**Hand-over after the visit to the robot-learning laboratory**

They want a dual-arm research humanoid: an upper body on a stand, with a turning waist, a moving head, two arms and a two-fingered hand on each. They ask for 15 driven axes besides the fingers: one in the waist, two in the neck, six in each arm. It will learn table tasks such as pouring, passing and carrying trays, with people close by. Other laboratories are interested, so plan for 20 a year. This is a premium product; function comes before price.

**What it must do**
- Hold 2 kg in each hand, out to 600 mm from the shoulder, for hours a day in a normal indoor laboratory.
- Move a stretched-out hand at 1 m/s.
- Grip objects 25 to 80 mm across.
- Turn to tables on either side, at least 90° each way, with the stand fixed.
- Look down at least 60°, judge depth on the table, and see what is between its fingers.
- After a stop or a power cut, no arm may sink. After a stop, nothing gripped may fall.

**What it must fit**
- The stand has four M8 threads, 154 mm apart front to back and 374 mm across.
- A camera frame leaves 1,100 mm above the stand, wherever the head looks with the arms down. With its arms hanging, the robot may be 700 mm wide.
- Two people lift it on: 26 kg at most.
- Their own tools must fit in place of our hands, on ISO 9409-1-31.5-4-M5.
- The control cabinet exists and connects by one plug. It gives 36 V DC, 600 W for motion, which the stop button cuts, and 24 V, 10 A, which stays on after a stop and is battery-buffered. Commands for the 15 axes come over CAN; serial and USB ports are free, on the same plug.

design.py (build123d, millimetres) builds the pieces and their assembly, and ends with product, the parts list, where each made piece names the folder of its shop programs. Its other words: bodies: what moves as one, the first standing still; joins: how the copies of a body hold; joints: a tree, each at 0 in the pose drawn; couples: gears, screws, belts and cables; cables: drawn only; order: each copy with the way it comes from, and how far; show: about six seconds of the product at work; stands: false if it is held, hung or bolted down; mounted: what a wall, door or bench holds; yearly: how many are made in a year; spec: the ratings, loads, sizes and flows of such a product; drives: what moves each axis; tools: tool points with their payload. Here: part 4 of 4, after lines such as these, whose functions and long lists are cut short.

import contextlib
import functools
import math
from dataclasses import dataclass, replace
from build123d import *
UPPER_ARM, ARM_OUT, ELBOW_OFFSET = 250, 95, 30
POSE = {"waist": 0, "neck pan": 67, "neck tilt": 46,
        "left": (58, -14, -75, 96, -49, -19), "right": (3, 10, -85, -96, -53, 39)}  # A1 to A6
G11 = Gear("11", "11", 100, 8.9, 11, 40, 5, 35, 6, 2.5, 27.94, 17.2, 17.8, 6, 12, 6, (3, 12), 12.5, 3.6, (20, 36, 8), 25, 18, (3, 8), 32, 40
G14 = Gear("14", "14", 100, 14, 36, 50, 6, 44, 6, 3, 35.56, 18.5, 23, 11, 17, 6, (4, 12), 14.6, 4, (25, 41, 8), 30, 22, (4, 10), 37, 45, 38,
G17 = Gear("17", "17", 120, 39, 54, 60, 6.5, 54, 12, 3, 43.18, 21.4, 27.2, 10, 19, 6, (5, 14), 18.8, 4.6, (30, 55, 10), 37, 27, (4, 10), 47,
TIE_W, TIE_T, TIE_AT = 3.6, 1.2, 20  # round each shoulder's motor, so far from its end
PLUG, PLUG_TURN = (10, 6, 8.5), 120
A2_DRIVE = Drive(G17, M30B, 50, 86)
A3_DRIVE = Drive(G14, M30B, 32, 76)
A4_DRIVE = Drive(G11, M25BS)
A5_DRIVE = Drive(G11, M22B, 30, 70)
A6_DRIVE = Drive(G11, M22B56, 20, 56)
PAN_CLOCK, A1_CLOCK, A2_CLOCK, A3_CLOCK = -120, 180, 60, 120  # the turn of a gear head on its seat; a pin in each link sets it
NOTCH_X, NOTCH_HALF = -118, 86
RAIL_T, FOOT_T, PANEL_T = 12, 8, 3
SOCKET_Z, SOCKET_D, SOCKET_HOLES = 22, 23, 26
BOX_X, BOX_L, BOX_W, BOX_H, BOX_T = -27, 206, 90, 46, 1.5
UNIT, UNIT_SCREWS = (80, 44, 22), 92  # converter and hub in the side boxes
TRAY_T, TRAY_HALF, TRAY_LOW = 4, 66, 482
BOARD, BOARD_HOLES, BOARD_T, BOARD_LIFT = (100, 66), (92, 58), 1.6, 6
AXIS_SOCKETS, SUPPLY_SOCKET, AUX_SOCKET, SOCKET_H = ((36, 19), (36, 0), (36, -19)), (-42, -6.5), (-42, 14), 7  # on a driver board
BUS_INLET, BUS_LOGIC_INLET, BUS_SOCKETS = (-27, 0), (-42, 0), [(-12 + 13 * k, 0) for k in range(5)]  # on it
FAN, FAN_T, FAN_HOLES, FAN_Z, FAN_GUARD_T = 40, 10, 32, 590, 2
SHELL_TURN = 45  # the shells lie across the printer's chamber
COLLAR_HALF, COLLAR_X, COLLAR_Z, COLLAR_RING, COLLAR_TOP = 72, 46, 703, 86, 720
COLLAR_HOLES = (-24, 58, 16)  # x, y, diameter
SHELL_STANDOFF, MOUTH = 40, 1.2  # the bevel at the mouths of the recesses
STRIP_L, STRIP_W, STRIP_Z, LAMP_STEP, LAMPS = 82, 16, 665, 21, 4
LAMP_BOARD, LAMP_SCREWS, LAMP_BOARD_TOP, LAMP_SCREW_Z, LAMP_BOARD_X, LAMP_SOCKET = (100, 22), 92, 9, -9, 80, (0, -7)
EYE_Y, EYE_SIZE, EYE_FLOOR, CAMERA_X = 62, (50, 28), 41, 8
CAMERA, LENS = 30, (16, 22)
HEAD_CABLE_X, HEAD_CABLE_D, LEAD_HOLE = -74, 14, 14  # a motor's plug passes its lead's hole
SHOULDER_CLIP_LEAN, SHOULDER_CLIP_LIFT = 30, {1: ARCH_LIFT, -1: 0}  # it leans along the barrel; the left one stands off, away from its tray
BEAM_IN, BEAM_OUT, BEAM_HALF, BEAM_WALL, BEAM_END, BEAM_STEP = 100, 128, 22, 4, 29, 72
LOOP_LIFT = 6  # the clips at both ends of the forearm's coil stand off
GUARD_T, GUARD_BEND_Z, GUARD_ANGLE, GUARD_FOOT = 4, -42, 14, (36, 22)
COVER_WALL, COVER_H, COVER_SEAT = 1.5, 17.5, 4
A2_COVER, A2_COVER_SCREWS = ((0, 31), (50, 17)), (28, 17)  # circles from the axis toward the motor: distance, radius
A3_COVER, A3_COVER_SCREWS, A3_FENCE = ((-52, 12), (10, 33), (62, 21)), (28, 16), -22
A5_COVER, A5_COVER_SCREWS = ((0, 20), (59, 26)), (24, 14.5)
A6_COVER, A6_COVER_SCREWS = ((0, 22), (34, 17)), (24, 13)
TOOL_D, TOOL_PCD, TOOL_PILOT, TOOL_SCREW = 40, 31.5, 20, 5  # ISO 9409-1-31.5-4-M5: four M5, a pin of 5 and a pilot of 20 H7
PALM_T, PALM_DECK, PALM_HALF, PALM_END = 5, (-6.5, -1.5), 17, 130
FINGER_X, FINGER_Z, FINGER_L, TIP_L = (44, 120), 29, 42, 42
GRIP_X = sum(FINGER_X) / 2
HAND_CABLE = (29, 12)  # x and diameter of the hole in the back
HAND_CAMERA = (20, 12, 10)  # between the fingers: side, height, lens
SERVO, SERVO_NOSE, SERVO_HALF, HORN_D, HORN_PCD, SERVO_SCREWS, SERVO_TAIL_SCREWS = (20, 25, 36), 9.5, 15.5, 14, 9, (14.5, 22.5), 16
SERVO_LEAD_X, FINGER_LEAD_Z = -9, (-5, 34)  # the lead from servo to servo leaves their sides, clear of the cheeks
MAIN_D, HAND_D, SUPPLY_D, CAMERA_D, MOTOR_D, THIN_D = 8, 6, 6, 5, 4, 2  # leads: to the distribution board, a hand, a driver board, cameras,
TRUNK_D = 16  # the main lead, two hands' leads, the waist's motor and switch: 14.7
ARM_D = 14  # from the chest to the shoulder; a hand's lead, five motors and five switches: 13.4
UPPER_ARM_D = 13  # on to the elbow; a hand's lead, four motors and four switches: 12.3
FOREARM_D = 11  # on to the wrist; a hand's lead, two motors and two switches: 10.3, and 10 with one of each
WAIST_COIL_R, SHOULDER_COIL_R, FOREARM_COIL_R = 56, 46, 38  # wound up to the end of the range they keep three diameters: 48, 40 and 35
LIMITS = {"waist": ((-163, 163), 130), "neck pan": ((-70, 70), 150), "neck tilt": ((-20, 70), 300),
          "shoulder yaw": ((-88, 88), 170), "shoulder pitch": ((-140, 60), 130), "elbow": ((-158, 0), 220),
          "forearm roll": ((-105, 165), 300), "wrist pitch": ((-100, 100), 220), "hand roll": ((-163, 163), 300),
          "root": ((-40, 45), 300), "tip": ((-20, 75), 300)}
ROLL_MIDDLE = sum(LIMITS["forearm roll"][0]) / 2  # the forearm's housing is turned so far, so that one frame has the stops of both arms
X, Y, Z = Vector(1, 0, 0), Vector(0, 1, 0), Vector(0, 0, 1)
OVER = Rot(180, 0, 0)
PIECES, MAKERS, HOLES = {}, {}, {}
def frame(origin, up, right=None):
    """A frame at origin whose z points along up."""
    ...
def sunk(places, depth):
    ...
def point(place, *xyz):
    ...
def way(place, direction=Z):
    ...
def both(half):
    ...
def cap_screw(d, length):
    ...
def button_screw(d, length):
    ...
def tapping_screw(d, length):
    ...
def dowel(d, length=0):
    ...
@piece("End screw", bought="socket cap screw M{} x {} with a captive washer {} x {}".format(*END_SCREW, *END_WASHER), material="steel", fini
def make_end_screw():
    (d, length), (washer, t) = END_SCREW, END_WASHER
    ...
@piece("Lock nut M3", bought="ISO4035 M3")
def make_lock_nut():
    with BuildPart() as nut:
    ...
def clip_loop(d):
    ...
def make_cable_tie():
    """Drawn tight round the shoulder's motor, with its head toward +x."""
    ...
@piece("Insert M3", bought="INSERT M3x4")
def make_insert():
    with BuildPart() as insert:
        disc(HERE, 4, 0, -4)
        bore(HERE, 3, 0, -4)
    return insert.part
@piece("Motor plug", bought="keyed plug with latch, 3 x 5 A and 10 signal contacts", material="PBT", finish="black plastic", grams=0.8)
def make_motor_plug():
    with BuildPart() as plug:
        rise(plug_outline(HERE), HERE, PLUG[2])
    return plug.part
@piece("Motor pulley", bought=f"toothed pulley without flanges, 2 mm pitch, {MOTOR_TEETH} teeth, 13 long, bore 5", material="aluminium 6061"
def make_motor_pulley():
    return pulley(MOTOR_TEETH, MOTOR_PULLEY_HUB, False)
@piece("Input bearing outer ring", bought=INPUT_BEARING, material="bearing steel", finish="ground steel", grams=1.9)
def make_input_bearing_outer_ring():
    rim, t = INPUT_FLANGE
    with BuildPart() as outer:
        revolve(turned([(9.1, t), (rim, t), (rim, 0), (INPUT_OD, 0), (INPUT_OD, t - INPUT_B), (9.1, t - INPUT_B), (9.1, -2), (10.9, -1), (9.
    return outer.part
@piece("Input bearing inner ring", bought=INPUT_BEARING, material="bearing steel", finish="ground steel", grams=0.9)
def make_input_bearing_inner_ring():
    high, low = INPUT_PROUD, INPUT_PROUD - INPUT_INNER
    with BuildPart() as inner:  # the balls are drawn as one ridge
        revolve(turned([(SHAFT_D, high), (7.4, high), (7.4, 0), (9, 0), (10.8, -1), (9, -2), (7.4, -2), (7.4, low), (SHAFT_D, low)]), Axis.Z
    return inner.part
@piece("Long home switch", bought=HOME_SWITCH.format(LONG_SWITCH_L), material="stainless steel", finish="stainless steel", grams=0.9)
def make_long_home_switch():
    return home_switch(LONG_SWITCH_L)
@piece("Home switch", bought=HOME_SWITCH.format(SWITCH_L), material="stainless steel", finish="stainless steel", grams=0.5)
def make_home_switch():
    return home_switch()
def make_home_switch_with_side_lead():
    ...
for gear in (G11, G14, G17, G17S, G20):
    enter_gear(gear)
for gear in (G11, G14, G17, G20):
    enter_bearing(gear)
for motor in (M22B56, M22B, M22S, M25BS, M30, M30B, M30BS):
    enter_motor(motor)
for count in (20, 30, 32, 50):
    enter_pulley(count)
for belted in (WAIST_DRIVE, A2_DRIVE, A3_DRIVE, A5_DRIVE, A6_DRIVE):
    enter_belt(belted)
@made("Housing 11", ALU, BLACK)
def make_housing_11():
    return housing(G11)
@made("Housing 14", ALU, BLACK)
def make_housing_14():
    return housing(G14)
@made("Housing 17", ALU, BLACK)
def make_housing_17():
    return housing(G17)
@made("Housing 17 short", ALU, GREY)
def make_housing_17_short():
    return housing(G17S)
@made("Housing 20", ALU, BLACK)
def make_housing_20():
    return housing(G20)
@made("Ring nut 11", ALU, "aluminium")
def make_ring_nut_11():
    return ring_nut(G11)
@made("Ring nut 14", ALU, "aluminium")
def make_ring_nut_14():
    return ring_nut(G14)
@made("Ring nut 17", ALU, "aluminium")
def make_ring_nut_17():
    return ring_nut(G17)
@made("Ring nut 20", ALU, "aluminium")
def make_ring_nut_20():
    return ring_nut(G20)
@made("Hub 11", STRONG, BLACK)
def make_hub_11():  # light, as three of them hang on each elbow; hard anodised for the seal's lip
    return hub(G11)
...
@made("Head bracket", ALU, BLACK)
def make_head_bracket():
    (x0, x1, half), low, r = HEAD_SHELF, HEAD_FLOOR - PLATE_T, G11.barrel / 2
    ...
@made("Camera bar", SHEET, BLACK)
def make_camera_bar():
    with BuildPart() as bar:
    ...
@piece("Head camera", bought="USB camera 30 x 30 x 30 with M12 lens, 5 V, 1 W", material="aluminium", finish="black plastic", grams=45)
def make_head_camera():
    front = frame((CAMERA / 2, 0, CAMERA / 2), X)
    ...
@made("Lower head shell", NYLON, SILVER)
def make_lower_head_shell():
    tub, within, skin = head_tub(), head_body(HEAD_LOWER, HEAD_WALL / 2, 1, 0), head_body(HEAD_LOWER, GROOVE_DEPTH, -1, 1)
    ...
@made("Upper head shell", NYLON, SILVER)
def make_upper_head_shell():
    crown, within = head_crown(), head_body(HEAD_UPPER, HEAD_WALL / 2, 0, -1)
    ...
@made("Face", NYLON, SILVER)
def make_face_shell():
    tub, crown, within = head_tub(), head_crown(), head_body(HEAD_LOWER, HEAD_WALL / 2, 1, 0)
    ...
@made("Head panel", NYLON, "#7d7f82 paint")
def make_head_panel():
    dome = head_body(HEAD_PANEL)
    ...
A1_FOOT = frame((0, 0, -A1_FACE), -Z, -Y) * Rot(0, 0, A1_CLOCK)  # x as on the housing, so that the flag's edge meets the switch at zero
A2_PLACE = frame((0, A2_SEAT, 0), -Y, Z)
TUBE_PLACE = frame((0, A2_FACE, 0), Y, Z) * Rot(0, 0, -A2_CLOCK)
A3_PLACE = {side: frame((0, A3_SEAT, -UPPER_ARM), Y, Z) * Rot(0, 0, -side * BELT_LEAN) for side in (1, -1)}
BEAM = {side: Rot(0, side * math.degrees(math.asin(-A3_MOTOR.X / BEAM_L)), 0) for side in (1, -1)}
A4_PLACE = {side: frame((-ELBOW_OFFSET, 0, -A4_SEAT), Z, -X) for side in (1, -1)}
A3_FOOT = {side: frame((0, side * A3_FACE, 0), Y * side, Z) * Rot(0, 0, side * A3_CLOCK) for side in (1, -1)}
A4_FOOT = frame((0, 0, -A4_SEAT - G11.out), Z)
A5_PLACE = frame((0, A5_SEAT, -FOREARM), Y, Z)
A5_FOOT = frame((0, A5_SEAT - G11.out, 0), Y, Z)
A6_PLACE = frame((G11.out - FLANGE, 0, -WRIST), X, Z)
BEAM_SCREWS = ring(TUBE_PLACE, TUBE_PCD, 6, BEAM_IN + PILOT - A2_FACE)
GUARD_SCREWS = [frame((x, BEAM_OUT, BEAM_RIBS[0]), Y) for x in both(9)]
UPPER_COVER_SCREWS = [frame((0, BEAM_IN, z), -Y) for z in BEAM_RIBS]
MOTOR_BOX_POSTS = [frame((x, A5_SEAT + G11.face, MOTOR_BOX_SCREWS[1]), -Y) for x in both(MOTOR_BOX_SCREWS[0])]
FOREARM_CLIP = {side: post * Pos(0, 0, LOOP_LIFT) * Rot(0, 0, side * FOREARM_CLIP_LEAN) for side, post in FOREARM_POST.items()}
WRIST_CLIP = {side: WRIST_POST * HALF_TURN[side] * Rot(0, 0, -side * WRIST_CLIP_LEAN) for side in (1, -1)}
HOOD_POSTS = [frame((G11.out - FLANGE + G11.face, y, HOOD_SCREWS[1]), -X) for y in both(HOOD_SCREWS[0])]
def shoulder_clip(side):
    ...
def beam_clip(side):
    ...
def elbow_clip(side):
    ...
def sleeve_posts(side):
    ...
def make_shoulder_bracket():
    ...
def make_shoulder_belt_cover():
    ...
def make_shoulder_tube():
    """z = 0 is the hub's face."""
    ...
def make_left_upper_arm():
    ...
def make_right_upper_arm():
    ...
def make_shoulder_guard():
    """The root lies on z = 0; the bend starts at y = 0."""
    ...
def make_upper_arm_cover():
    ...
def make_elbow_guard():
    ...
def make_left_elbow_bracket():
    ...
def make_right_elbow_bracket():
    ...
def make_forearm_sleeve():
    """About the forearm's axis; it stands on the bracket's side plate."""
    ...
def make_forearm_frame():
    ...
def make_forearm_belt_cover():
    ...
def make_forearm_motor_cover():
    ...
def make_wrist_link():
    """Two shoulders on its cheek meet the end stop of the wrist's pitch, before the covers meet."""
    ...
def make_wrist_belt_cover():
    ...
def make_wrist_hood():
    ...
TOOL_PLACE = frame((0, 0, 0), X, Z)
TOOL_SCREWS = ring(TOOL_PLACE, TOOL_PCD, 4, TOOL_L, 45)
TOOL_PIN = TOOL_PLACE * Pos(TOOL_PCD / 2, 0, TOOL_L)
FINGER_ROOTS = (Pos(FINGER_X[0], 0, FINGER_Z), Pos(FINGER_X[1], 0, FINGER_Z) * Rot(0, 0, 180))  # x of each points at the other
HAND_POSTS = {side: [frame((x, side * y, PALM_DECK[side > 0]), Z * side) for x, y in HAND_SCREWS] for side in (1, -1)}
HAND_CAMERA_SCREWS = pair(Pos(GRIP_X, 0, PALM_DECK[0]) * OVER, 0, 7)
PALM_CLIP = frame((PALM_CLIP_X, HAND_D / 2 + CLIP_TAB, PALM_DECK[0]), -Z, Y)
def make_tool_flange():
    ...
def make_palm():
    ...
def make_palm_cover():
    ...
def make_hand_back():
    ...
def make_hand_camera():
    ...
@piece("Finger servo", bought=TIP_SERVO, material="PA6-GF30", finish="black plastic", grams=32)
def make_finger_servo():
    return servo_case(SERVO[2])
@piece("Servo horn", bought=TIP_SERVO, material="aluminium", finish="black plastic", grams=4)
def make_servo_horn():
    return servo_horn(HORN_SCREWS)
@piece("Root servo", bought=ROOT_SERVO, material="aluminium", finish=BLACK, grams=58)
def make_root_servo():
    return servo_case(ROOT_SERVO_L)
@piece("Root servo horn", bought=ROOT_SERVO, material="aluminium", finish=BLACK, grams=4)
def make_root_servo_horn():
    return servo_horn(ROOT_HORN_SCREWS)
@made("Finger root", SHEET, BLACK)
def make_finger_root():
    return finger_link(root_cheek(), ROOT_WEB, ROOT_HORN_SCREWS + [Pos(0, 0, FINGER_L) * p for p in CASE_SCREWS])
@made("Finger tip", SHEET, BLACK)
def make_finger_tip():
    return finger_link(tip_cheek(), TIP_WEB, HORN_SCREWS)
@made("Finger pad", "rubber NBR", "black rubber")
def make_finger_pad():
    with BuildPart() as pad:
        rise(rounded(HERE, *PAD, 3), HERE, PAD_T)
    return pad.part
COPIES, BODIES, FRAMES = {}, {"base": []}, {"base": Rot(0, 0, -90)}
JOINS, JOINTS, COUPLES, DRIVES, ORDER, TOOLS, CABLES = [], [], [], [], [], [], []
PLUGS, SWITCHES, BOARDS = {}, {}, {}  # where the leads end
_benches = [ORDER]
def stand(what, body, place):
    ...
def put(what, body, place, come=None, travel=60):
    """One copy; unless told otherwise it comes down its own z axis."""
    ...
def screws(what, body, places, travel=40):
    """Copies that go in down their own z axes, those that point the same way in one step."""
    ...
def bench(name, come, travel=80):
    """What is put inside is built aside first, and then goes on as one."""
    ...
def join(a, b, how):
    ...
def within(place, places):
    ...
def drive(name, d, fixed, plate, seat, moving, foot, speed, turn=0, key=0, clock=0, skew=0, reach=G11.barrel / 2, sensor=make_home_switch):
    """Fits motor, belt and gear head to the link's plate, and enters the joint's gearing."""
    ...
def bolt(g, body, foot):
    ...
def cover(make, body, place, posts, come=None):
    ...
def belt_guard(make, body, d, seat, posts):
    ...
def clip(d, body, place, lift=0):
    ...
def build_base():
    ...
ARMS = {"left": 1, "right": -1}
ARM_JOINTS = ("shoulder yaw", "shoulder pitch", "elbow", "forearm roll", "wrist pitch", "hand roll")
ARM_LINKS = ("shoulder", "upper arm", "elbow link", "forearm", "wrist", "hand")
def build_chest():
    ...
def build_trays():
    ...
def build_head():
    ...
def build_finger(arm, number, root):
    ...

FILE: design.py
def build_hand(arm):
    body = f"{arm} hand"
    at = FRAMES[body]
    flange = put(make_tool_flange, body, at * TOOL_PLACE)
    bolt(G11, body, at * TOOL_PLACE * OVER)
    join(put(dowel(TOOL_SCREW), body, at * TOOL_PIN * Pos(0, 0, -TOOL_SCREW - 0.5)), flange, "press")
    put(make_palm, body, at, way(at, X))
    screws(cap_screw(TOOL_SCREW, 12), body, sunk(within(at, TOOL_SCREWS), -PALM_T))
    put(make_hand_camera, body, at * Pos(GRIP_X, 0, PALM_DECK[1]))
    screws(cap_screw(2.5, 8), body, within(at, HAND_CAMERA_SCREWS))
    put(make_palm_cover, body, at)
    screws(cap_screw(3, 8), body, sunk(within(at, HAND_POSTS[1]), -COVER_SEAT))
    for number, root in enumerate(FINGER_ROOTS, 1):
        build_finger(arm, number, at * root)
    clip(HAND_D, body, at * PALM_CLIP)
    put(make_hand_back, body, at, way(at, -Z))
    screws(cap_screw(3, 8), body, sunk(within(at, HAND_POSTS[-1]), -COVER_SEAT))
    # Each pad presses with 25 N at the servos' lasting torque: the two hold twice the rated load at a friction of 0.8, and one finger bears it alone.
    TOOLS.append({"on": f"Palm-{len(COPIES['Palm'])}", "at": point(at, GRIP_X, 0, FINGER_Z + FINGER_L + TIP_L / 2), "payload_kg": 2})


def build_shoulder(arm):
    side, body, moving = ARMS[arm], f"{arm} shoulder", f"{arm} upper arm"
    shoulder, upper = FRAMES[body], FRAMES[moving]
    plate = put(make_shoulder_bracket, body, shoulder)
    bolt(G17, body, shoulder * A1_FOOT)
    clip(ARM_D, body, shoulder * shoulder_clip(side), SHOULDER_CLIP_LIFT[side])
    # The motor's plug points back and down, so that its lead swings clear under the chest's wing
    drive(f"{arm} shoulder pitch", A2_DRIVE, body, plate, shoulder * A2_PLACE, moving, upper * TUBE_PLACE * OVER, LIMITS["shoulder pitch"][1], turn=side * PLUG_TURN, clock=A2_CLOCK)
    tie = stand(make_cable_tie, body, motor_place(A2_DRIVE, shoulder * A2_PLACE) * Pos(0, 0, TIE_AT - A2_DRIVE.motor.length) * Rot(0, 0, side * 60))
    _benches[-1].append({"put": [tie], "in_place": "tied"})
    join(tie, next(d["by"][0] for d in DRIVES if d["joint"] == f"{arm} shoulder pitch"), "tie")
    belt_guard(make_shoulder_belt_cover, body, A2_DRIVE, shoulder * A2_PLACE, A2_COVER_SCREWS)
    tube = put(make_shoulder_tube, moving, upper * TUBE_PLACE)
    bolt(G17, moving, upper * TUBE_PLACE * OVER)
    join(put(dowel(4), moving, upper * BEAM_SCREWS[0] * Pos(0, 0, -4.5)), tube, "press")


def build_arm(arm):
    side = ARMS[arm]
    links = [f"{arm} {link}" for link in ARM_LINKS]
    upper, elbow_link, forearm, wrist, hand = (FRAMES[link] for link in links[1:])
    beam = upper * BEAM[side]

    def fit(k, d, plate, seat, foot, **more):
        drive(f"{arm} {ARM_JOINTS[k]}", d, links[k - 1], plate, seat, links[k], foot, LIMITS[ARM_JOINTS[k]][1], **more)

    with bench(f"{arm} upper arm", way(upper, Y)):
        plate = put(make_left_upper_arm if side > 0 else make_right_upper_arm, links[1], upper)
        fit(2, A3_DRIVE, plate, upper * A3_PLACE[side], elbow_link * A3_FOOT[side], turn=side * PLUG_TURN, clock=side * A3_CLOCK)
        belt_guard(make_elbow_guard, links[1], A3_DRIVE, upper * A3_PLACE[side], A3_COVER_SCREWS)
        clip(UPPER_ARM_D, links[1], upper * beam_clip(side))
        cover(make_upper_arm_cover, links[1], beam, within(beam, UPPER_COVER_SCREWS), way(upper, -Y))
    screws(cap_screw(4, 20), links[1], sunk(within(upper, BEAM_SCREWS[1:]), -12))
    put(make_shoulder_guard, links[1], beam * frame((0, BEAM_OUT, GUARD_BEND_Z), Y, -X))
    screws(button_screw(3, 10), links[1], sunk(within(beam, GUARD_SCREWS), -GUARD_T))

    with bench(f"{arm} elbow", way(elbow_link, -Y * side), 90):
        plate = put(make_left_elbow_bracket if side > 0 else make_right_elbow_bracket, links[2], elbow_link)
        fit(3, A4_DRIVE, plate, elbow_link * A4_PLACE[side], forearm * A4_FOOT, key=90 + 90 * side, skew=side * ROLL_MIDDLE, sensor=make_home_switch_with_side_lead)
        cover(make_forearm_sleeve, links[2], elbow_link * Pos(-ELBOW_OFFSET, 0, 0) * HALF_TURN[side], within(elbow_link, sleeve_posts(side)), way(elbow_link, Y * side))
    bolt(G14, links[2], elbow_link * A3_FOOT[side])
    clip(UPPER_ARM_D, links[2], elbow_link * elbow_clip(side), LOOP_LIFT)

    plate = put(make_forearm_frame, links[3], forearm, way(forearm, -Z))
    bolt(G11, links[3], forearm * A4_FOOT)
    fit(4, A5_DRIVE, plate, forearm * A5_PLACE, wrist * A5_FOOT, turn=PLUG_TURN)
    belt_guard(make_forearm_belt_cover, links[3], A5_DRIVE, forearm * A5_PLACE, A5_COVER_SCREWS)
    cover(make_forearm_motor_cover, links[3], forearm, within(forearm, MOTOR_BOX_POSTS), way(forearm, -Y))
    clip(FOREARM_D, links[3], forearm * FOREARM_CLIP[side], LOOP_LIFT)

    with bench(f"{arm} wrist", way(wrist, -Y), 90):
        plate = put(make_wrist_link, links[4], wrist)
        fit(5, A6_DRIVE, plate, wrist * A6_PLACE, hand * TOOL_PLACE * OVER, turn=-PLUG_TURN)
        belt_guard(make_wrist_belt_cover, links[4], A6_DRIVE, wrist * A6_PLACE, A6_COVER_SCREWS)
        cover(make_wrist_hood, links[4], wrist, within(wrist, HOOD_POSTS), way(wrist, -X))
    bolt(G11, links[4], wrist * A5_FOOT)
    clip(FOREARM_D, links[4], wrist * WRIST_CLIP[side])
    build_hand(arm)


def close_chest():
    body = "chest"
    front = FRAMES[body] * FRONT * Pos(0, STRIP_Z, LAMP_BOARD_X)
    with bench("front shell", way(front), 110):
        put(make_front_shell, body, FRAMES[body] * Rot(0, 0, -SHELL_TURN))
        put(make_lamp_bezel, body, front * Pos(0, 0, BOARD_T), way(front, -Z))
        with bench("lamp board", way(front, -Z)):
            lamps = put(make_lamp_board, body, front)
            for k, place in enumerate(lamp_places()):
                join(put(make_status_lamp if k else make_green_lamp, body, front * Pos(0, 0, BOARD_T) * place), lamps, "solder")
        screws(tapping_screw(2.2, 6.5), body, [front * Pos(u, LAMP_SCREW_Z) * OVER for u in both(LAMP_SCREWS / 2)])
    put(make_rear_shell, body, FRAMES[body] * Rot(0, 0, 180 - SHELL_TURN), way(front, -Z), 110)
    screws(button_screw(3, 8), body, [FRAMES[body] * tray * Pos(0, 0, TRAY_T + SHELL_STANDOFF + 4) * p for tray in TRAY.values() for p in SHELL_POSTS])


def copies(name):
    return [place * MAKERS[name]() for place in COPIES[name]]


build_base()
build_chest()
for each in ARMS:
    build_shoulder(each)
build_trays()
build_head()
close_chest()
for each in ARMS:
    build_arm(each)


# ======== Cables. A stop is (body, point) or (body, point, direction).
def stops(body, *points, side=1, place=None):
    """Points in a link's frame, mirrored for the right side."""
    return [(body, ((place or FRAMES[body]) * Pos(x, side * y, z)).position) for x, y, z in points]


def coil(first, second, place, radius, start, sweep, z0, z1):
    """Turns about the z axis of place, which take up a joint's twist between two bodies."""
    count = round(abs(sweep) / 60)
    places = [place * Rot(0, 0, start + sweep * k / count) * Pos(radius, 0, z0 + (z1 - z0) * k / count) for k in range(count + 1)]
    along = Vector(0, radius * math.radians(sweep), z1 - z0).normalized()
    return [(first if 2 * k <= count else second, p.position, Vector(way(p, along))) for k, p in enumerate(places)]


def leave(body, place):
    return [(body, place.position, Vector(way(place)))]


def enter(body, place):
    return [(body, place.position, -Vector(way(place)))]


def cable(d, route, finish="black rubber"):
    """Runs smoothly through its stops; gives them back with their directions, for branches to join."""
    runs = [b[1] - a[1] for a, b in zip(route, route[1:])]
    blend = [runs[0], *[a * (b.length / a.length) + b * (a.length / b.length) for a, b in zip(runs, runs[1:])], runs[-1]]
    route = [(*stop, heading.normalized())[:3] for stop, heading in zip(route, blend)]
    CABLES.append({"d": d, "finish": finish, "through": [[body, [round(v, 1) for v in at], [round(v, 3) for v in heading]] for body, at, heading in route]})
    return route


def branch(d, route, bundle):
    """A lead that runs into a bundle at its nearest stop."""
    body, at, heading = min(bundle, key=lambda stop: (stop[1] - route[-1][1]).length)
    return cable(d, route + [(body, at, (heading * math.copysign(1, heading.dot(at - route[-1][1])) + (at - route[-1][1]).normalized()).normalized())])


def clipped(body, place, d, heading):
    """Through the loop of a clip, roughly along heading."""
    along = Vector(way(place, Y))
    return [(body, (place * clip_loop(d)).position, along * math.copysign(1, along.dot(heading)))]


def board_socket(name, xy):
    return "chest", BOARDS[name] * Pos(*xy, SOCKET_H)


def bundle_start(side):
    return stops("chest", (77, 75, 592), place=FRAMES["chest"] * HALF_TURN[side])

def wire_trunk():
    base, chest = FRAMES["base"], FRAMES["chest"]
    inlet = leave("base", base * frame((NOTCH_X - PANEL_T + 16, 0, SOCKET_Z), X))
    below = stops("base", (-70, 9, 20), (-26, 39, 15), (24, 59, 13), (76, 43, 13), (96, -16, 12), (71, -61, 9), (25, -82, 27), (0, -80, 62))
    first, second = (clipped("base", base * place, TRUNK_D, Z) for place in drum_clips())  # they take the coil's pull off the socket and the branches
    turns = coil("base", "base", base, WAIST_COIL_R, 120, -720, 204, 244) + coil("base", "base", base, WAIST_COIL_R, 60, -180, 251, 276)
    rising = stops("chest", (-57, -6, 291), (-36, 40, 320), (10, 43, 349), (37, 14, 374), (44, -25, 401), (46, -51, 428), (49, -68, 458), (51, -74, 487))
    rising += clipped("chest", chest * TRAY[1] * TRUNK_CLIP, TRUNK_D, Z) + stops("chest", (51, -75, 524))
    trunk = cable(TRUNK_D, inlet + below + first + second + stops("base", (-60, -41, 185), (-62, 8, 203)) + turns + rising)
    cable(MAIN_D, rising[2:3] + stops("chest", (31, 16, 387), (38, -15, 416), (41, -39, 444), (46, -57, 471), (50, -70, 495)) + rising[-2:-1])  # lies beside the other leads in the open turn
    branch(MOTOR_D, leave(*PLUGS["waist"]) + stops("base", (-59, -37, 118), (-42, -60, 103), (-18, -75, 82)), trunk[8:9])
    branch(THIN_D, leave(*SWITCHES["waist"]) + stops("base", (49, 0, 85), (49, -1, 58), (65, -13, 31)), trunk[:8])
    box = lambda x, side: leave("base", base * frame((BOX_X + x, side * (BOX_Y - UNIT[1] / 2), 24), -Y * side))
    branch(SUPPLY_D, box(-33, 1) + stops("base", (-59, 98, 24), (-57, 56, 22), (-60, 26, 20)), trunk[1:2])  # into the finger supply, and out of it
    branch(HAND_D, box(-13, 1) + stops("base", (-34, 100, 23), (-12, 73, 18)), trunk[3:4])
    branch(CAMERA_D, box(-23, -1) + stops("base", (-50, -98, 23), (-49, -49, 18), (-53, -9, 17)), trunk[1:2])  # into the camera hub, and out of it
    branch(HAND_D, box(-13, -1) + stops("base", (-33, -107, 24), (-16, -89, 31), (-3, -82, 46)), trunk[8:9])

    top = trunk[-1:]
    cable(MAIN_D, top + stops("chest", (35, -83, 555), (12, -79, 563), (-6, -58, 557), (2, -34, 546)) + enter(*board_socket("distribution", BUS_INLET)))
    routes = {"front low": stops("chest", (2, -21, 551), (5, -49, 574), (36, -80, 586), (74, -76, 576), (78, -56, 565)),
              "front high": stops("chest", (1, -6, 552), (0, -44, 584), (29, -80, 597), (76, -77, 615), (79, -57, 625)),
              "inner": stops("chest", (8, 17, 548), (-7, 39, 600)),
              "rear high": stops("chest", (0, 35, 551), (-19, 63, 580), (-47, 86, 600), (-78, 73, 618), (-78, 55, 626)),
              "rear low": stops("chest", (2, 47, 542), (-19, 67, 542), (-48, 87, 544), (-76, 75, 551), (-77, 54, 557))}
    for xy, (name, via) in zip(BUS_SOCKETS, routes.items()):
        cable(SUPPLY_D, leave(*board_socket("distribution", xy)) + via + enter(*board_socket(name, SUPPLY_SOCKET)))
    cable(HAND_D, top + stops("chest", (38, -77, 545), (7, -74, 547), (-16, -46, 538), (-16, 6, 530), (1, 52, 529), (31, 73, 544), (62, 79, 562)) + bundle_start(1))
    cable(HAND_D, top + stops("chest", (41, -78, 544), (4, -83, 553), (-26, -81, 558), (-60, -79, 566)) + bundle_start(-1))
    cable(MOTOR_D, leave(*board_socket("inner", AXIS_SOCKETS[0])) + stops("chest", (-2, -51, 582), (17, -74, 579), (41, -80, 561)) + [top[0][:2]])
    cable(THIN_D, leave(*board_socket("front low", AUX_SOCKET)) + stops("chest", (66, -52, 582), (52, -69, 586), (36, -66, 589), (33, -45, FAN_Z), (33, -FAN / 2, FAN_Z)))
    lamps = chest * FRONT * Pos(LAMP_SOCKET[0], STRIP_Z + LAMP_SOCKET[1], LAMP_BOARD_X - SOCKET_H) * OVER
    cable(3, leave(*board_socket("front high", AUX_SOCKET)) + stops("chest", (69, -29, 652), (63, -15, 654), (62, -11, 655)) + enter("chest", lamps))


def wire_head():
    pan = cable(MOTOR_D, leave(*PLUGS["neck pan"]) + stops("chest", (-2, -47, 632), (12, -61, 631), (29, -47, 619), (15, -30, 615)) + enter(*board_socket("inner", AXIS_SOCKETS[2])))
    cable(THIN_D, leave(*SWITCHES["neck pan"]) + stops("chest", (-31, -23, 702), (-27, -43, 693), (-18, -53, 676), (-6, -58, 645)) + pan[2:])
    x, y, _ = COLLAR_HOLES
    loop = stops("neck", (-36, -82, -11), (-52, -101, -4), (-57, -92, 17), (-46, -58, 19), (-39, -24, -4), (-52, -5, -28))
    tilt = cable(HAND_D, leave(*PLUGS["neck tilt"]) + loop + stops("chest", (x, -y, COLLAR_Z), (-14, -62, 660), (6, -58, 620), (-2, -42, 602)) + enter(*board_socket("inner", AXIS_SOCKETS[1])))
    branch(THIN_D, leave(*SWITCHES["neck tilt"]) + stops("neck", (35, 1, -4), (31, -19, -16), (8, -33, -19), (-20, -30, -16)), tilt[4:7])
    hub_side = leave("base", FRAMES["base"] * frame((BOX_X - 33, UNIT[1] / 2 - BOX_Y, 24), Y))
    hanging = stops("base", (-68, -104, 24), (-92, -90, 22), (-130, -88, 14), (-180, -66, 10), (-180, -34, 34), (-146, -26, 90), (-128, -26, 200))
    inside = stops("chest", (-96, -25, 350), (-58, -22, 450), (-51, -14, 500), (-40, 4, 524), (-18, 40, 540), (-4, 60, 580), (-4, 60, 630), (-18, 58, 675), (x, y, COLLAR_Z + 3))
    bow = stops("chest", (-46, 56, 736), (-80, 36, 756), (-80, 4, 790)) + stops("head", (HEAD_CABLE_X - 8, 14, 16), (HEAD_CABLE_X, 0, 52), (HEAD_CABLE_X + 14, 0, 76))
    eyes = cable(CAMERA_D, hub_side + hanging + inside + bow)
    for side in (1, -1):
        back = FRAMES["head"] * frame((CAMERA_X - CAMERA / 2, side * EYE_Y, EYE_Z), -X)
        cable(MOTOR_D, eyes[-1:] + stops("head", (-46, 16, 84), (-38, 42, 82), (-26, 59, 76), side=side) + enter("head", back))


def wire_arm(arm):
    side = ARMS[arm]
    shoulder, upper, elbow_link, forearm, wrist, hand = (f"{arm} {link}" for link in ARM_LINKS)
    plug, switch = ([ends[f"{arm} {joint}"] for joint in ARM_JOINTS] for ends in (PLUGS, SWITCHES))
    tray = functools.partial(stops, "chest", place=FRAMES["chest"] * HALF_TURN[side])
    on = lambda body, *points: stops(body, *points, side=side, place=FRAMES[body] * HALF_TURN[side if body != elbow_link else 1])
    sockets = [board_socket(("front " if side > 0 else "rear ") + level, xy) for level in ("low", "high") for xy in AXIS_SOCKETS[::-1]]

    yaw = cable(MOTOR_D, leave(*plug[0]) + tray((10, 64, 433), (33, 59, 447), (50, 66, 476), (59, 70, 514), (74, 57, 542), (71, 44, 547)) + enter(*sockets[0]))
    cable(THIN_D, leave(*switch[0]) + tray((10, 74, 530), (34, 70, 536), (56, 69, 537)) + yaw[-3:])

    hanging = lambda body: Vector(way(FRAMES[body], -Z))
    start = bundle_start(side) + clipped("chest", FRAMES["chest"] * TRAY[side] * ARM_CLIP[side], ARM_D, Z)
    if side > 0:  # the arch bends in the hollow wing as the shoulder yaws; it comes from the front tray on the left, and from the rear one on the right
        arch = tray((74, 87, 667), (51, 115, 690)) + on(shoulder, (-14, -29, 108), (-15, 7, 82))
        down = on(shoulder, (-48, 31, 4), (-40, 43, -26))
    else:
        arch = tray((76, 71, 657), (59, 84, 687), (37, 113, 695)) + on(shoulder, (-23, -39, 103), (-21, -15, 75))
        down = on(shoulder, (-52, 4, 5), (-44, 34, -30))
    arch += clipped(shoulder, FRAMES[shoulder] * shoulder_clip(side), ARM_D, hanging(shoulder))
    turns = coil(shoulder, upper, FRAMES[shoulder] * frame((0, 0, 0), Y, -Z), SHOULDER_COIL_R, 0, -side * 960, 54, 93)
    bundle = cable(ARM_D, start + arch + down + turns[:1])
    along = on(upper, (-44, 93, -11), (-24, 92, -54)) + clipped(upper, FRAMES[upper] * beam_clip(side), UPPER_ARM_D, hanging(upper))
    bight = on(upper, (-35, 91, -162), (-47, 84, -202), (-46, 76, -238), (-30, 67, -268)) + on(elbow_link, (-43, -40, -21), (-46, -45, -52))  # behind the motor, and round the elbow
    middle = cable(UPPER_ARM_D, turns + along + bight + clipped(elbow_link, FRAMES[elbow_link] * elbow_clip(side), UPPER_ARM_D, hanging(elbow_link)))
    gathered = (tray((70, 40, 564), (78, 50, 564), (80, 68, 572)), tray((70, 37, 580), (77, 44, 573), (80, 63, 572)), tray((74, 33, 610), (81, 44, 577), (79, 63, 574)),
                tray((78, 32, 622), (75, 38, 578), (74, 59, 572)), tray((79, 34, 640), (71, 34, 579), (73, 55, 570)))
    for place, via in zip(sockets[1:], gathered):
        cable(MOTOR_D, leave(*place) + via + bundle[:1])
    pitch = branch(MOTOR_D, leave(*plug[1]) + on(shoulder, (-38, 40, 23)), bundle[-3:-2])
    if side > 0:  # the switch lies across the barrel from the bundle, and its lead is tied over the motor
        branch(THIN_D, leave(*switch[1]) + stops(shoulder, (42, 11, -15), (39, 17, 7), (24, 24, 36), (13, 28, 65), (-7, 30, 70)), pitch[1:2])
    else:
        branch(THIN_D, leave(*switch[1]) + on(shoulder, (-37, 14, -21)), bundle[-2:-1])

    sweep = 660 if side > 0 else -480  # each coil ends on the side of its forearm's clip
    turns = coil(elbow_link, forearm, FRAMES[elbow_link] * Pos(-ELBOW_OFFSET, 0, 0), FOREARM_COIL_R, 60 * side, POSE[arm][3] + sweep, -119, -142)
    lead_in = on(elbow_link, (-26, -46, -102), (-8, -37, -114), (7, -16, -120), (6, 14, -120))
    lower = cable(FOREARM_D, middle[-1:] + lead_in + turns + clipped(forearm, FRAMES[forearm] * FOREARM_CLIP[side], FOREARM_D, hanging(forearm)))
    branch(MOTOR_D, leave(*plug[2]) + on(upper, (11, 56, -205), (13, 70, -196), (2, 85, -187), (-18, 91, -182)), middle[-7:-6])
    branch(THIN_D, leave(*switch[2]) + on(upper, (-39, 93, -243), (-43, 99, -222), (-43, 101, -198), (-38, 100, -180)), middle[-7:-6])
    loop = on(elbow_link, (-68, 8, -48), (-84, 30, -48), (-84, 62, -48), (-58, 76, -52), (-42, 56, -56), (-56, 34, -40), (-66, 4, -30), (-62, -26, -30))
    roll = branch(MOTOR_D, leave(*plug[3]) + loop, middle[-2:-1])
    tail = [(elbow_link, (switch[3][1] * Pos(0, 0, -1.2)).position, -hanging(elbow_link))]  # runs up inside the sleeve, and out with the motor's lead
    cable(THIN_D, tail + on(elbow_link, (-7.5, 13, -108), (-6.4, 8, -84), (-10, 10, -66), (-24, 18, -57), (-41, 14, -53), (-51, 4, -52)) + roll[1:2])
    if side > 0:  # the loop at the wrist bows over the belt cover
        slack = stops(forearm, (29, 56, -165), (14, 70, -206)) + stops(wrist, (-1, 59, -14), (-16, 38, -49))
        past = stops(forearm, (33, -32, -204), (40, -14, -189), (39, 2, -162))
    else:
        slack = stops(forearm, (-29, 60, -167), (-7, 74, -194)) + stops(wrist, (22, 63, -15), (19, 44, -44))
        past = stops(forearm, (34, -43, -206), (29, -61, -196), (3, -60, -180), (-25, -53, -166), (-39, -28, -157))
    branch(MOTOR_D, leave(*plug[4]) + past, lower[-2:-1])

    end = cable(FOREARM_D, lower[-1:] + slack + clipped(wrist, FRAMES[wrist] * WRIST_CLIP[side], FOREARM_D, hanging(wrist)) + on(wrist, (-8, 28, -104)))
    last = cable(HAND_D, end[-1:] + stops(wrist, (-3, 16, -128), (-4, -11, -145), (-27, -27, -159), (-49, -21, -157)) + stops(hand, (22, 5, -37), (HAND_CABLE[0], 0, -23), (42, 0, -12))
                 + clipped(hand, FRAMES[hand] * PALM_CLIP, HAND_D, Vector(way(FRAMES[hand], X))) + stops(hand, (GRIP_X - 12, 0, -11)))
    branch(THIN_D, leave(*switch[4]) + on(forearm, (4, -3, -268), (17, 5, -257), (26, 13, -238), (26, 17, -212), (27, 17, -180), (34, 9, -160)), lower[-2:-1])
    branch(MOTOR_D, leave(*plug[5]) + stops(wrist, (-45, 31, -79), (-29, 33, -96)), end[-1:])
    branch(THIN_D, leave(*switch[5]) + stops(wrist, (-25, 5, -125), (-16, 18, -119)), end[-1:])
    for number, (root, s) in enumerate(zip(FINGER_ROOTS, (-1, 1)), 1):  # round the edges of the deck
        case, link = FRAMES[hand] * root, f"{arm} finger {number} root link"
        around = stops(hand, (GRIP_X - 2, 10, -11), (GRIP_X + s, 24, -4), (GRIP_X + 9 * s, 23, 8), (GRIP_X + 16 * s, 11, 12), side=s)
        cable(3, last[-1:] + around + enter(hand, case * frame((SERVO[0] / 2, 0, -16), X)))
        first, second = (frame((SERVO_LEAD_X, side * s * SERVO[1] / 2, z), Y * side * s) for z in FINGER_LEAD_Z)
        bow = stops(link, (-10, 29, 1), (-10, 38, 16), (-9, 30, 31), side=side * s)  # beside the finger, where it only twists, and stays clear of the wrist's hood
        cable(3, leave(hand, case * first) + bow + enter(link, FRAMES[link] * second))
    camera = FRAMES[hand] * frame((GRIP_X, -HAND_CAMERA[0] / 2, 8), -Y)
    cable(3, last[-1:] + stops(hand, (GRIP_X + 8, -6, -13), (GRIP_X + 19, -24, -8), (GRIP_X + 12, -32, 4), (GRIP_X + 2, -23, 8)) + enter(hand, camera))


wire_trunk()
wire_head()
for each in ARMS:
    wire_arm(each)

if __name__ == "__main__":
    assembly = Compound(children=[
        *copies("Base plate"),  # Base plate
        *copies("Dowel 3x14"),  # Dowel 3x14
        *copies("Input bearing outer ring"),  # Input bearing outer ring
        *copies("Input bearing inner ring"),  # Input bearing inner ring
        *copies("Input shaft 20"),  # Input shaft 20
        *copies("Wave generator 20"),  # Wave generator 20
        *copies("Set screw M3x5"),  # Set screw M3x5
        *copies("Motor 30"),  # Motor 30
        *copies("Rotor 30"),  # Rotor 30
        *copies("Motor plug"),  # Motor plug
        *copies("Cap screw M3x6"),  # Cap screw M3x6
        *copies("Housing 20"),  # Housing 20
        *copies("Bearing 20 outer ring"),  # Bearing 20 outer ring
        *copies("Bearing 20 inner ring"),  # Bearing 20 inner ring
        *copies("Ring nut 20"),  # Ring nut 20
        *copies("Lip seal 20"),  # Lip seal 20
        *copies("Hub 20"),  # Hub 20
        *copies("Dowel 5x10"),  # Dowel 5x10
        *copies("Shim 20"),  # Shim 20
        *copies("Flag ring 20"),  # Flag ring 20
        *copies("Flexspline 20"),  # Flexspline 20
        *copies("Clamp ring 20"),  # Clamp ring 20
        *copies("Cap screw M5x16"),  # Cap screw M5x16
        *copies("Circular spline 20"),  # Circular spline 20
        *copies("Home switch"),  # Home switch
        *copies("Lock nut M3"),  # Lock nut M3
        *copies("Cap screw M3x20"),  # Cap screw M3x20
        *copies("Motor pulley"),  # Motor pulley
        *copies("Set screw M3x4"),  # Set screw M3x4
        *copies("Pulley 50"),  # Pulley 50
        *copies("Belt 232"),  # Belt 232
        *copies("Cable bush 28"),  # Cable bush 28
        *copies("Button screw M5x12"),  # Button screw M5x12
        *copies("Waist belt cover"),  # Waist belt cover
        *copies("Cap screw M3x10"),  # Cap screw M3x10
        *copies("Waist shaft"),  # Waist shaft
        *copies("Cap screw M5x12"),  # Cap screw M5x12
        *copies("Drum"),  # Drum
        *copies("Steady bearing outer ring"),  # Steady bearing outer ring
        *copies("Steady bearing inner ring"),  # Steady bearing inner ring
        *copies("Cap screw M4x16"),  # Cap screw M4x16
        *copies("Cable clip 16"),  # Cable clip 16
        *copies("Button screw M3x6"),  # Button screw M3x6
        *copies("Base rail"),  # Base rail
        *copies("Foot"),  # Foot
        *copies("Cap screw M5x60"),  # Cap screw M5x60
        *copies("Front panel"),  # Front panel
        *copies("Cap screw M4x10"),  # Cap screw M4x10
        *copies("Rear panel"),  # Rear panel
        *copies("Button screw M3x8"),  # Button screw M3x8
        *copies("Base socket"),  # Base socket
        *copies("Handle lug"),  # Handle lug
        *copies("Button screw M4x10"),  # Button screw M4x10
        *copies("Box strap"),  # Box strap
        *copies("Finger supply"),  # Finger supply
        *copies("Side box"),  # Side box
        *copies("Camera hub"),  # Camera hub
        *copies("Handle bar"),  # Handle bar
        *copies("Column"),  # Column
        *copies("Coil seat"),  # Coil seat
        *copies("Cap screw M3x8"),  # Cap screw M3x8
        *copies("Chest yoke"),  # Chest yoke
        *copies("Motor 30 braked stepped"),  # Motor 30 braked stepped
        *copies("Rotor 30 braked stepped"),  # Rotor 30 braked stepped
        *copies("Wave generator 17 short"),  # Wave generator 17 short
        *copies("End screw"),  # End screw
        *copies("Stopper 3.4"),  # Stopper 3.4
        *copies("Housing 17 short"),  # Housing 17 short
        *copies("Bearing 17 outer ring"),  # Bearing 17 outer ring
        *copies("Bearing 17 inner ring"),  # Bearing 17 inner ring
        *copies("Ring nut 17"),  # Ring nut 17
        *copies("Lip seal 17"),  # Lip seal 17
        *copies("Hub 17"),  # Hub 17
        *copies("Dowel 4x8"),  # Dowel 4x8
        *copies("Shim 17"),  # Shim 17
        *copies("Flag ring 17"),  # Flag ring 17
        *copies("Flexspline 17 short"),  # Flexspline 17 short
        *copies("Clamp ring 17"),  # Clamp ring 17
        *copies("Cap screw M5x14"),  # Cap screw M5x14
        *copies("Circular spline 17 short"),  # Circular spline 17 short
        *copies("Long home switch"),  # Long home switch
        *copies("Cap screw M3x16"),  # Cap screw M3x16
        *copies("Cap screw M5x20"),  # Cap screw M5x20
        *copies("Shoulder bracket"),  # Shoulder bracket
        *copies("Standoff M3x30"),  # Standoff M3x30
        *copies("Cable clip 14"),  # Cable clip 14
        *copies("Input shaft 17"),  # Input shaft 17
        *copies("Wave generator 17"),  # Wave generator 17
        *copies("Motor 30 braked"),  # Motor 30 braked
        *copies("Rotor 30 braked"),  # Rotor 30 braked
        *copies("Housing 17"),  # Housing 17
        *copies("Flexspline 17"),  # Flexspline 17
        *copies("Circular spline 17"),  # Circular spline 17
        *copies("Belt 172"),  # Belt 172
        *copies("Cable tie"),  # Cable tie
        *copies("Shoulder belt cover"),  # Shoulder belt cover
        *copies("Shoulder tube"),  # Shoulder tube
        *copies("Tray"),  # Tray
        *copies("Standoff M3x6"),  # Standoff M3x6
        *copies("Driver board"),  # Driver board
        *copies("Button screw M3x5"),  # Button screw M3x5
        *copies("Distribution board"),  # Distribution board
        *copies("Fan"),  # Fan
        *copies("Fan guard"),  # Fan guard
        *copies("Standoff M3x40"),  # Standoff M3x40
        *copies("Cap screw M4x12"),  # Cap screw M4x12
        *copies("Neck deck"),  # Neck deck
        *copies("Dowel 2.5x12"),  # Dowel 2.5x12
        *copies("Motor 22 stepped"),  # Motor 22 stepped
        *copies("Rotor 22 stepped"),  # Rotor 22 stepped
        *copies("Button screw M2.5x6"),  # Button screw M2.5x6
        *copies("Wave generator 11"),  # Wave generator 11
        *copies("Set screw M2x4"),  # Set screw M2x4
        *copies("Stopper 2.4"),  # Stopper 2.4
        *copies("Housing 11"),  # Housing 11
        *copies("Bearing 11 outer ring"),  # Bearing 11 outer ring
        *copies("Bearing 11 inner ring"),  # Bearing 11 inner ring
        *copies("Ring nut 11"),  # Ring nut 11
        *copies("Lip seal 11"),  # Lip seal 11
        *copies("Hub 11"),  # Hub 11
        *copies("Dowel 3x6"),  # Dowel 3x6
        *copies("Shim 11"),  # Shim 11
        *copies("Flag ring 11"),  # Flag ring 11
        *copies("Flexspline 11"),  # Flexspline 11
        *copies("Clamp ring 11"),  # Clamp ring 11
        *copies("Cap screw M3x12"),  # Cap screw M3x12
        *copies("Circular spline 11"),  # Circular spline 11
        *copies("Cap screw M2.5x20"),  # Cap screw M2.5x20
        *copies("Neck collar"),  # Neck collar
        *copies("Neck bracket"),  # Neck bracket
        *copies("Head bracket"),  # Head bracket
        *copies("Lower head shell"),  # Lower head shell
        *copies("Insert M3"),  # Insert M3
        *copies("Camera bar"),  # Camera bar
        *copies("Head camera"),  # Head camera
        *copies("Face"),  # Face
        *copies("Button screw M3x10"),  # Button screw M3x10
        *copies("Upper head shell"),  # Upper head shell
        *copies("Button screw M3x12"),  # Button screw M3x12
        *copies("Head panel"),  # Head panel
        *copies("Front shell"),  # Front shell
        *copies("Lamp bezel"),  # Lamp bezel
        *copies("Lamp board"),  # Lamp board
        *copies("Green lamp"),  # Green lamp
        *copies("Status lamp"),  # Status lamp
        *copies("Tapping screw 2.2x6.5"),  # Tapping screw 2.2x6.5
        *copies("Rear shell"),  # Rear shell
        *copies("Left upper arm"),  # Left upper arm
        *copies("Input shaft 14"),  # Input shaft 14
        *copies("Wave generator 14"),  # Wave generator 14
        *copies("Housing 14"),  # Housing 14
        *copies("Bearing 14 outer ring"),  # Bearing 14 outer ring
        *copies("Bearing 14 inner ring"),  # Bearing 14 inner ring
        *copies("Ring nut 14"),  # Ring nut 14
        *copies("Lip seal 14"),  # Lip seal 14
        *copies("Hub 14"),  # Hub 14
        *copies("Shim 14"),  # Shim 14
        *copies("Flag ring 14"),  # Flag ring 14
        *copies("Flexspline 14"),  # Flexspline 14
        *copies("Clamp ring 14"),  # Clamp ring 14
        *copies("Circular spline 14"),  # Circular spline 14
        *copies("Pulley 32"),  # Pulley 32
        *copies("Belt 152"),  # Belt 152
        *copies("Elbow guard"),  # Elbow guard
        *copies("Cable clip 13"),  # Cable clip 13
        *copies("Upper arm cover"),  # Upper arm cover
        *copies("Cap screw M4x20"),  # Cap screw M4x20
        *copies("Shoulder guard"),  # Shoulder guard
        *copies("Left elbow bracket"),  # Left elbow bracket
        *copies("Motor 25 braked stepped"),  # Motor 25 braked stepped
        *copies("Rotor 25 braked stepped"),  # Rotor 25 braked stepped
        *copies("Home switch with side lead"),  # Home switch with side lead
        *copies("Forearm sleeve"),  # Forearm sleeve
        *copies("Forearm frame"),  # Forearm frame
        *copies("Input shaft 11"),  # Input shaft 11
        *copies("Motor 22 braked"),  # Motor 22 braked
        *copies("Rotor 22 braked"),  # Rotor 22 braked
        *copies("Cap screw M2.5x6"),  # Cap screw M2.5x6
        *copies("Pulley 30"),  # Pulley 30
        *copies("Belt 140"),  # Belt 140
        *copies("Forearm belt cover"),  # Forearm belt cover
        *copies("Forearm motor cover"),  # Forearm motor cover
        *copies("Cable clip 11"),  # Cable clip 11
        *copies("Wrist link"),  # Wrist link
        *copies("Motor 22 short braked"),  # Motor 22 short braked
        *copies("Rotor 22 short braked"),  # Rotor 22 short braked
        *copies("Pulley 20"),  # Pulley 20
        *copies("Belt 112"),  # Belt 112
        *copies("Wrist belt cover"),  # Wrist belt cover
        *copies("Wrist hood"),  # Wrist hood
        *copies("Tool flange"),  # Tool flange
        *copies("Palm"),  # Palm
        *copies("Hand camera"),  # Hand camera
        *copies("Cap screw M2.5x8"),  # Cap screw M2.5x8
        *copies("Palm cover"),  # Palm cover
        *copies("Finger servo"),  # Finger servo
        *copies("Servo horn"),  # Servo horn
        *copies("Finger tip"),  # Finger tip
        *copies("Cap screw M2x4"),  # Cap screw M2x4
        *copies("Finger pad"),  # Finger pad
        *copies("Finger root"),  # Finger root
        *copies("Cap screw M2x6"),  # Cap screw M2x6
        *copies("Root servo"),  # Root servo
        *copies("Root servo horn"),  # Root servo horn
        *copies("Cap screw M2.5x10"),  # Cap screw M2.5x10
        *copies("Cable clip 6"),  # Cable clip 6
        *copies("Hand back"),  # Hand back
        *copies("Right upper arm"),  # Right upper arm
        *copies("Right elbow bracket"),  # Right elbow bracket
    ])

product = {
    "name": "Dual-arm research humanoid, 15 axes",
    "yearly": 20,
    "pieces": PIECES,
    "bodies": BODIES,
    "joins": JOINS,
    "joints": JOINTS,
    "couples": COUPLES,
    "drives": DRIVES,
    "tools": TOOLS,

    # Rails, all from the control cabinet through the base socket, one wire on each contact:
    #   36 V, 20 A for motors and brakes, on two power pins, cut by the cabinet's two contactors when the stop button is pressed; the cabinet's shunt takes what braking feeds back;
    #   24 V, 10 A, which stays on after a stop and is buffered by the cabinet's battery when the mains fails: on the other two power pins for the finger supply,
    #   and on two pairs of signal pins for the camera hub and for logic, gate drive, fan and lamps (2 A), so that the encoders keep count;
    #   5 V and 12 V, 0.5 A each, on each driver board for its sensors and gates; 12 V from the finger supply, with a 4 A fuse for each hand; 5 V from the USB hub.
    # The other signal pins carry CAN (3), the hands' two servo buses (4) and USB (4).
    # The main lead (2 x 2.5 mm2 for the 36 V, 2 x 0.5 mm2 for the 24 V, one CAN pair) runs up the trunk to the distribution board.
    # From there each driver board has a lead of its own (2 x 0.75 mm2 each way, the 24 V, two CAN pairs), a 10 A fuse and a surge diode on the 36 V, and a 1 A fuse on the 24 V.
    # The CAN bus is one line without stubs: it runs out to each board on one pair and back on the other, and is ended with 120 ohms in the cabinet and behind the last socket.
    # A driver board runs three motors (5 A peak each) and their brakes, and reads their phase currents, encoders and home switches, one socket an axis:
    #   front low: left A1 to A3; front high: left A4 to A6; rear low and high: the same on the right; inner: neck pan, neck tilt, waist.
    # In a motor's lead the sensors' cores have a screen of their own.
    # The fan hangs on the front low board's auxiliary socket, the lamp board on the front high one's.
    # Each hand has one lead through trunk and arm bundle, with a plug in the hand: 12 V, the servos' serial bus from the cabinet, and the camera's USB.
    # The head cameras' USB lead hangs behind the column, and runs to the hub.
    # When the 36 V goes, the springs of the brakes hold A1 to A6 of both arms; after a stop the boards short the windings of all axes.
    # The stop relay opens the servo buses and leaves the 12 V on: the fingers take no new move, and keep their grip.
    # Each cable has several cores and is drawn as one; the plugs at the boards, switches and hands are left out
    "cables": CABLES,
    "order": ORDER,
    "stands": False,
    "mounted": ["Foot-1", "Foot-2"],
    "show": [
        {"light": True, "seconds": 0.3},
        {"move": {f"{arm} finger {n} {joint}": close for arm in ARMS for n in (1, 2) for joint, close in (("root", 10), ("tip", 12))}, "seconds": 0.5},
        {"move": {"left shoulder pitch": -8, "left elbow": -18, "left wrist pitch": 12, "right shoulder pitch": -30, "right elbow": -8, "neck tilt": -22}, "seconds": 1.2},
        {"move": {"waist": -25, "neck pan": -85, "neck tilt": -5, "left shoulder yaw": -32, "left forearm roll": -20, "left hand roll": 20,
                  "right shoulder yaw": -8, "right forearm roll": 25, "right wrist pitch": 20}, "seconds": 1.5},
        {"move": {"right hand roll": -75, "right elbow": -20}, "seconds": 1},
        {"move": {drive["joint"]: 0 for drive in DRIVES}, "seconds": 1.6}],
    "spec": {"grams": 23000, "volts": 36, "watts": 600},  # mass estimated: 20 kg for the body, 3 for the feet, side boxes and hands
}
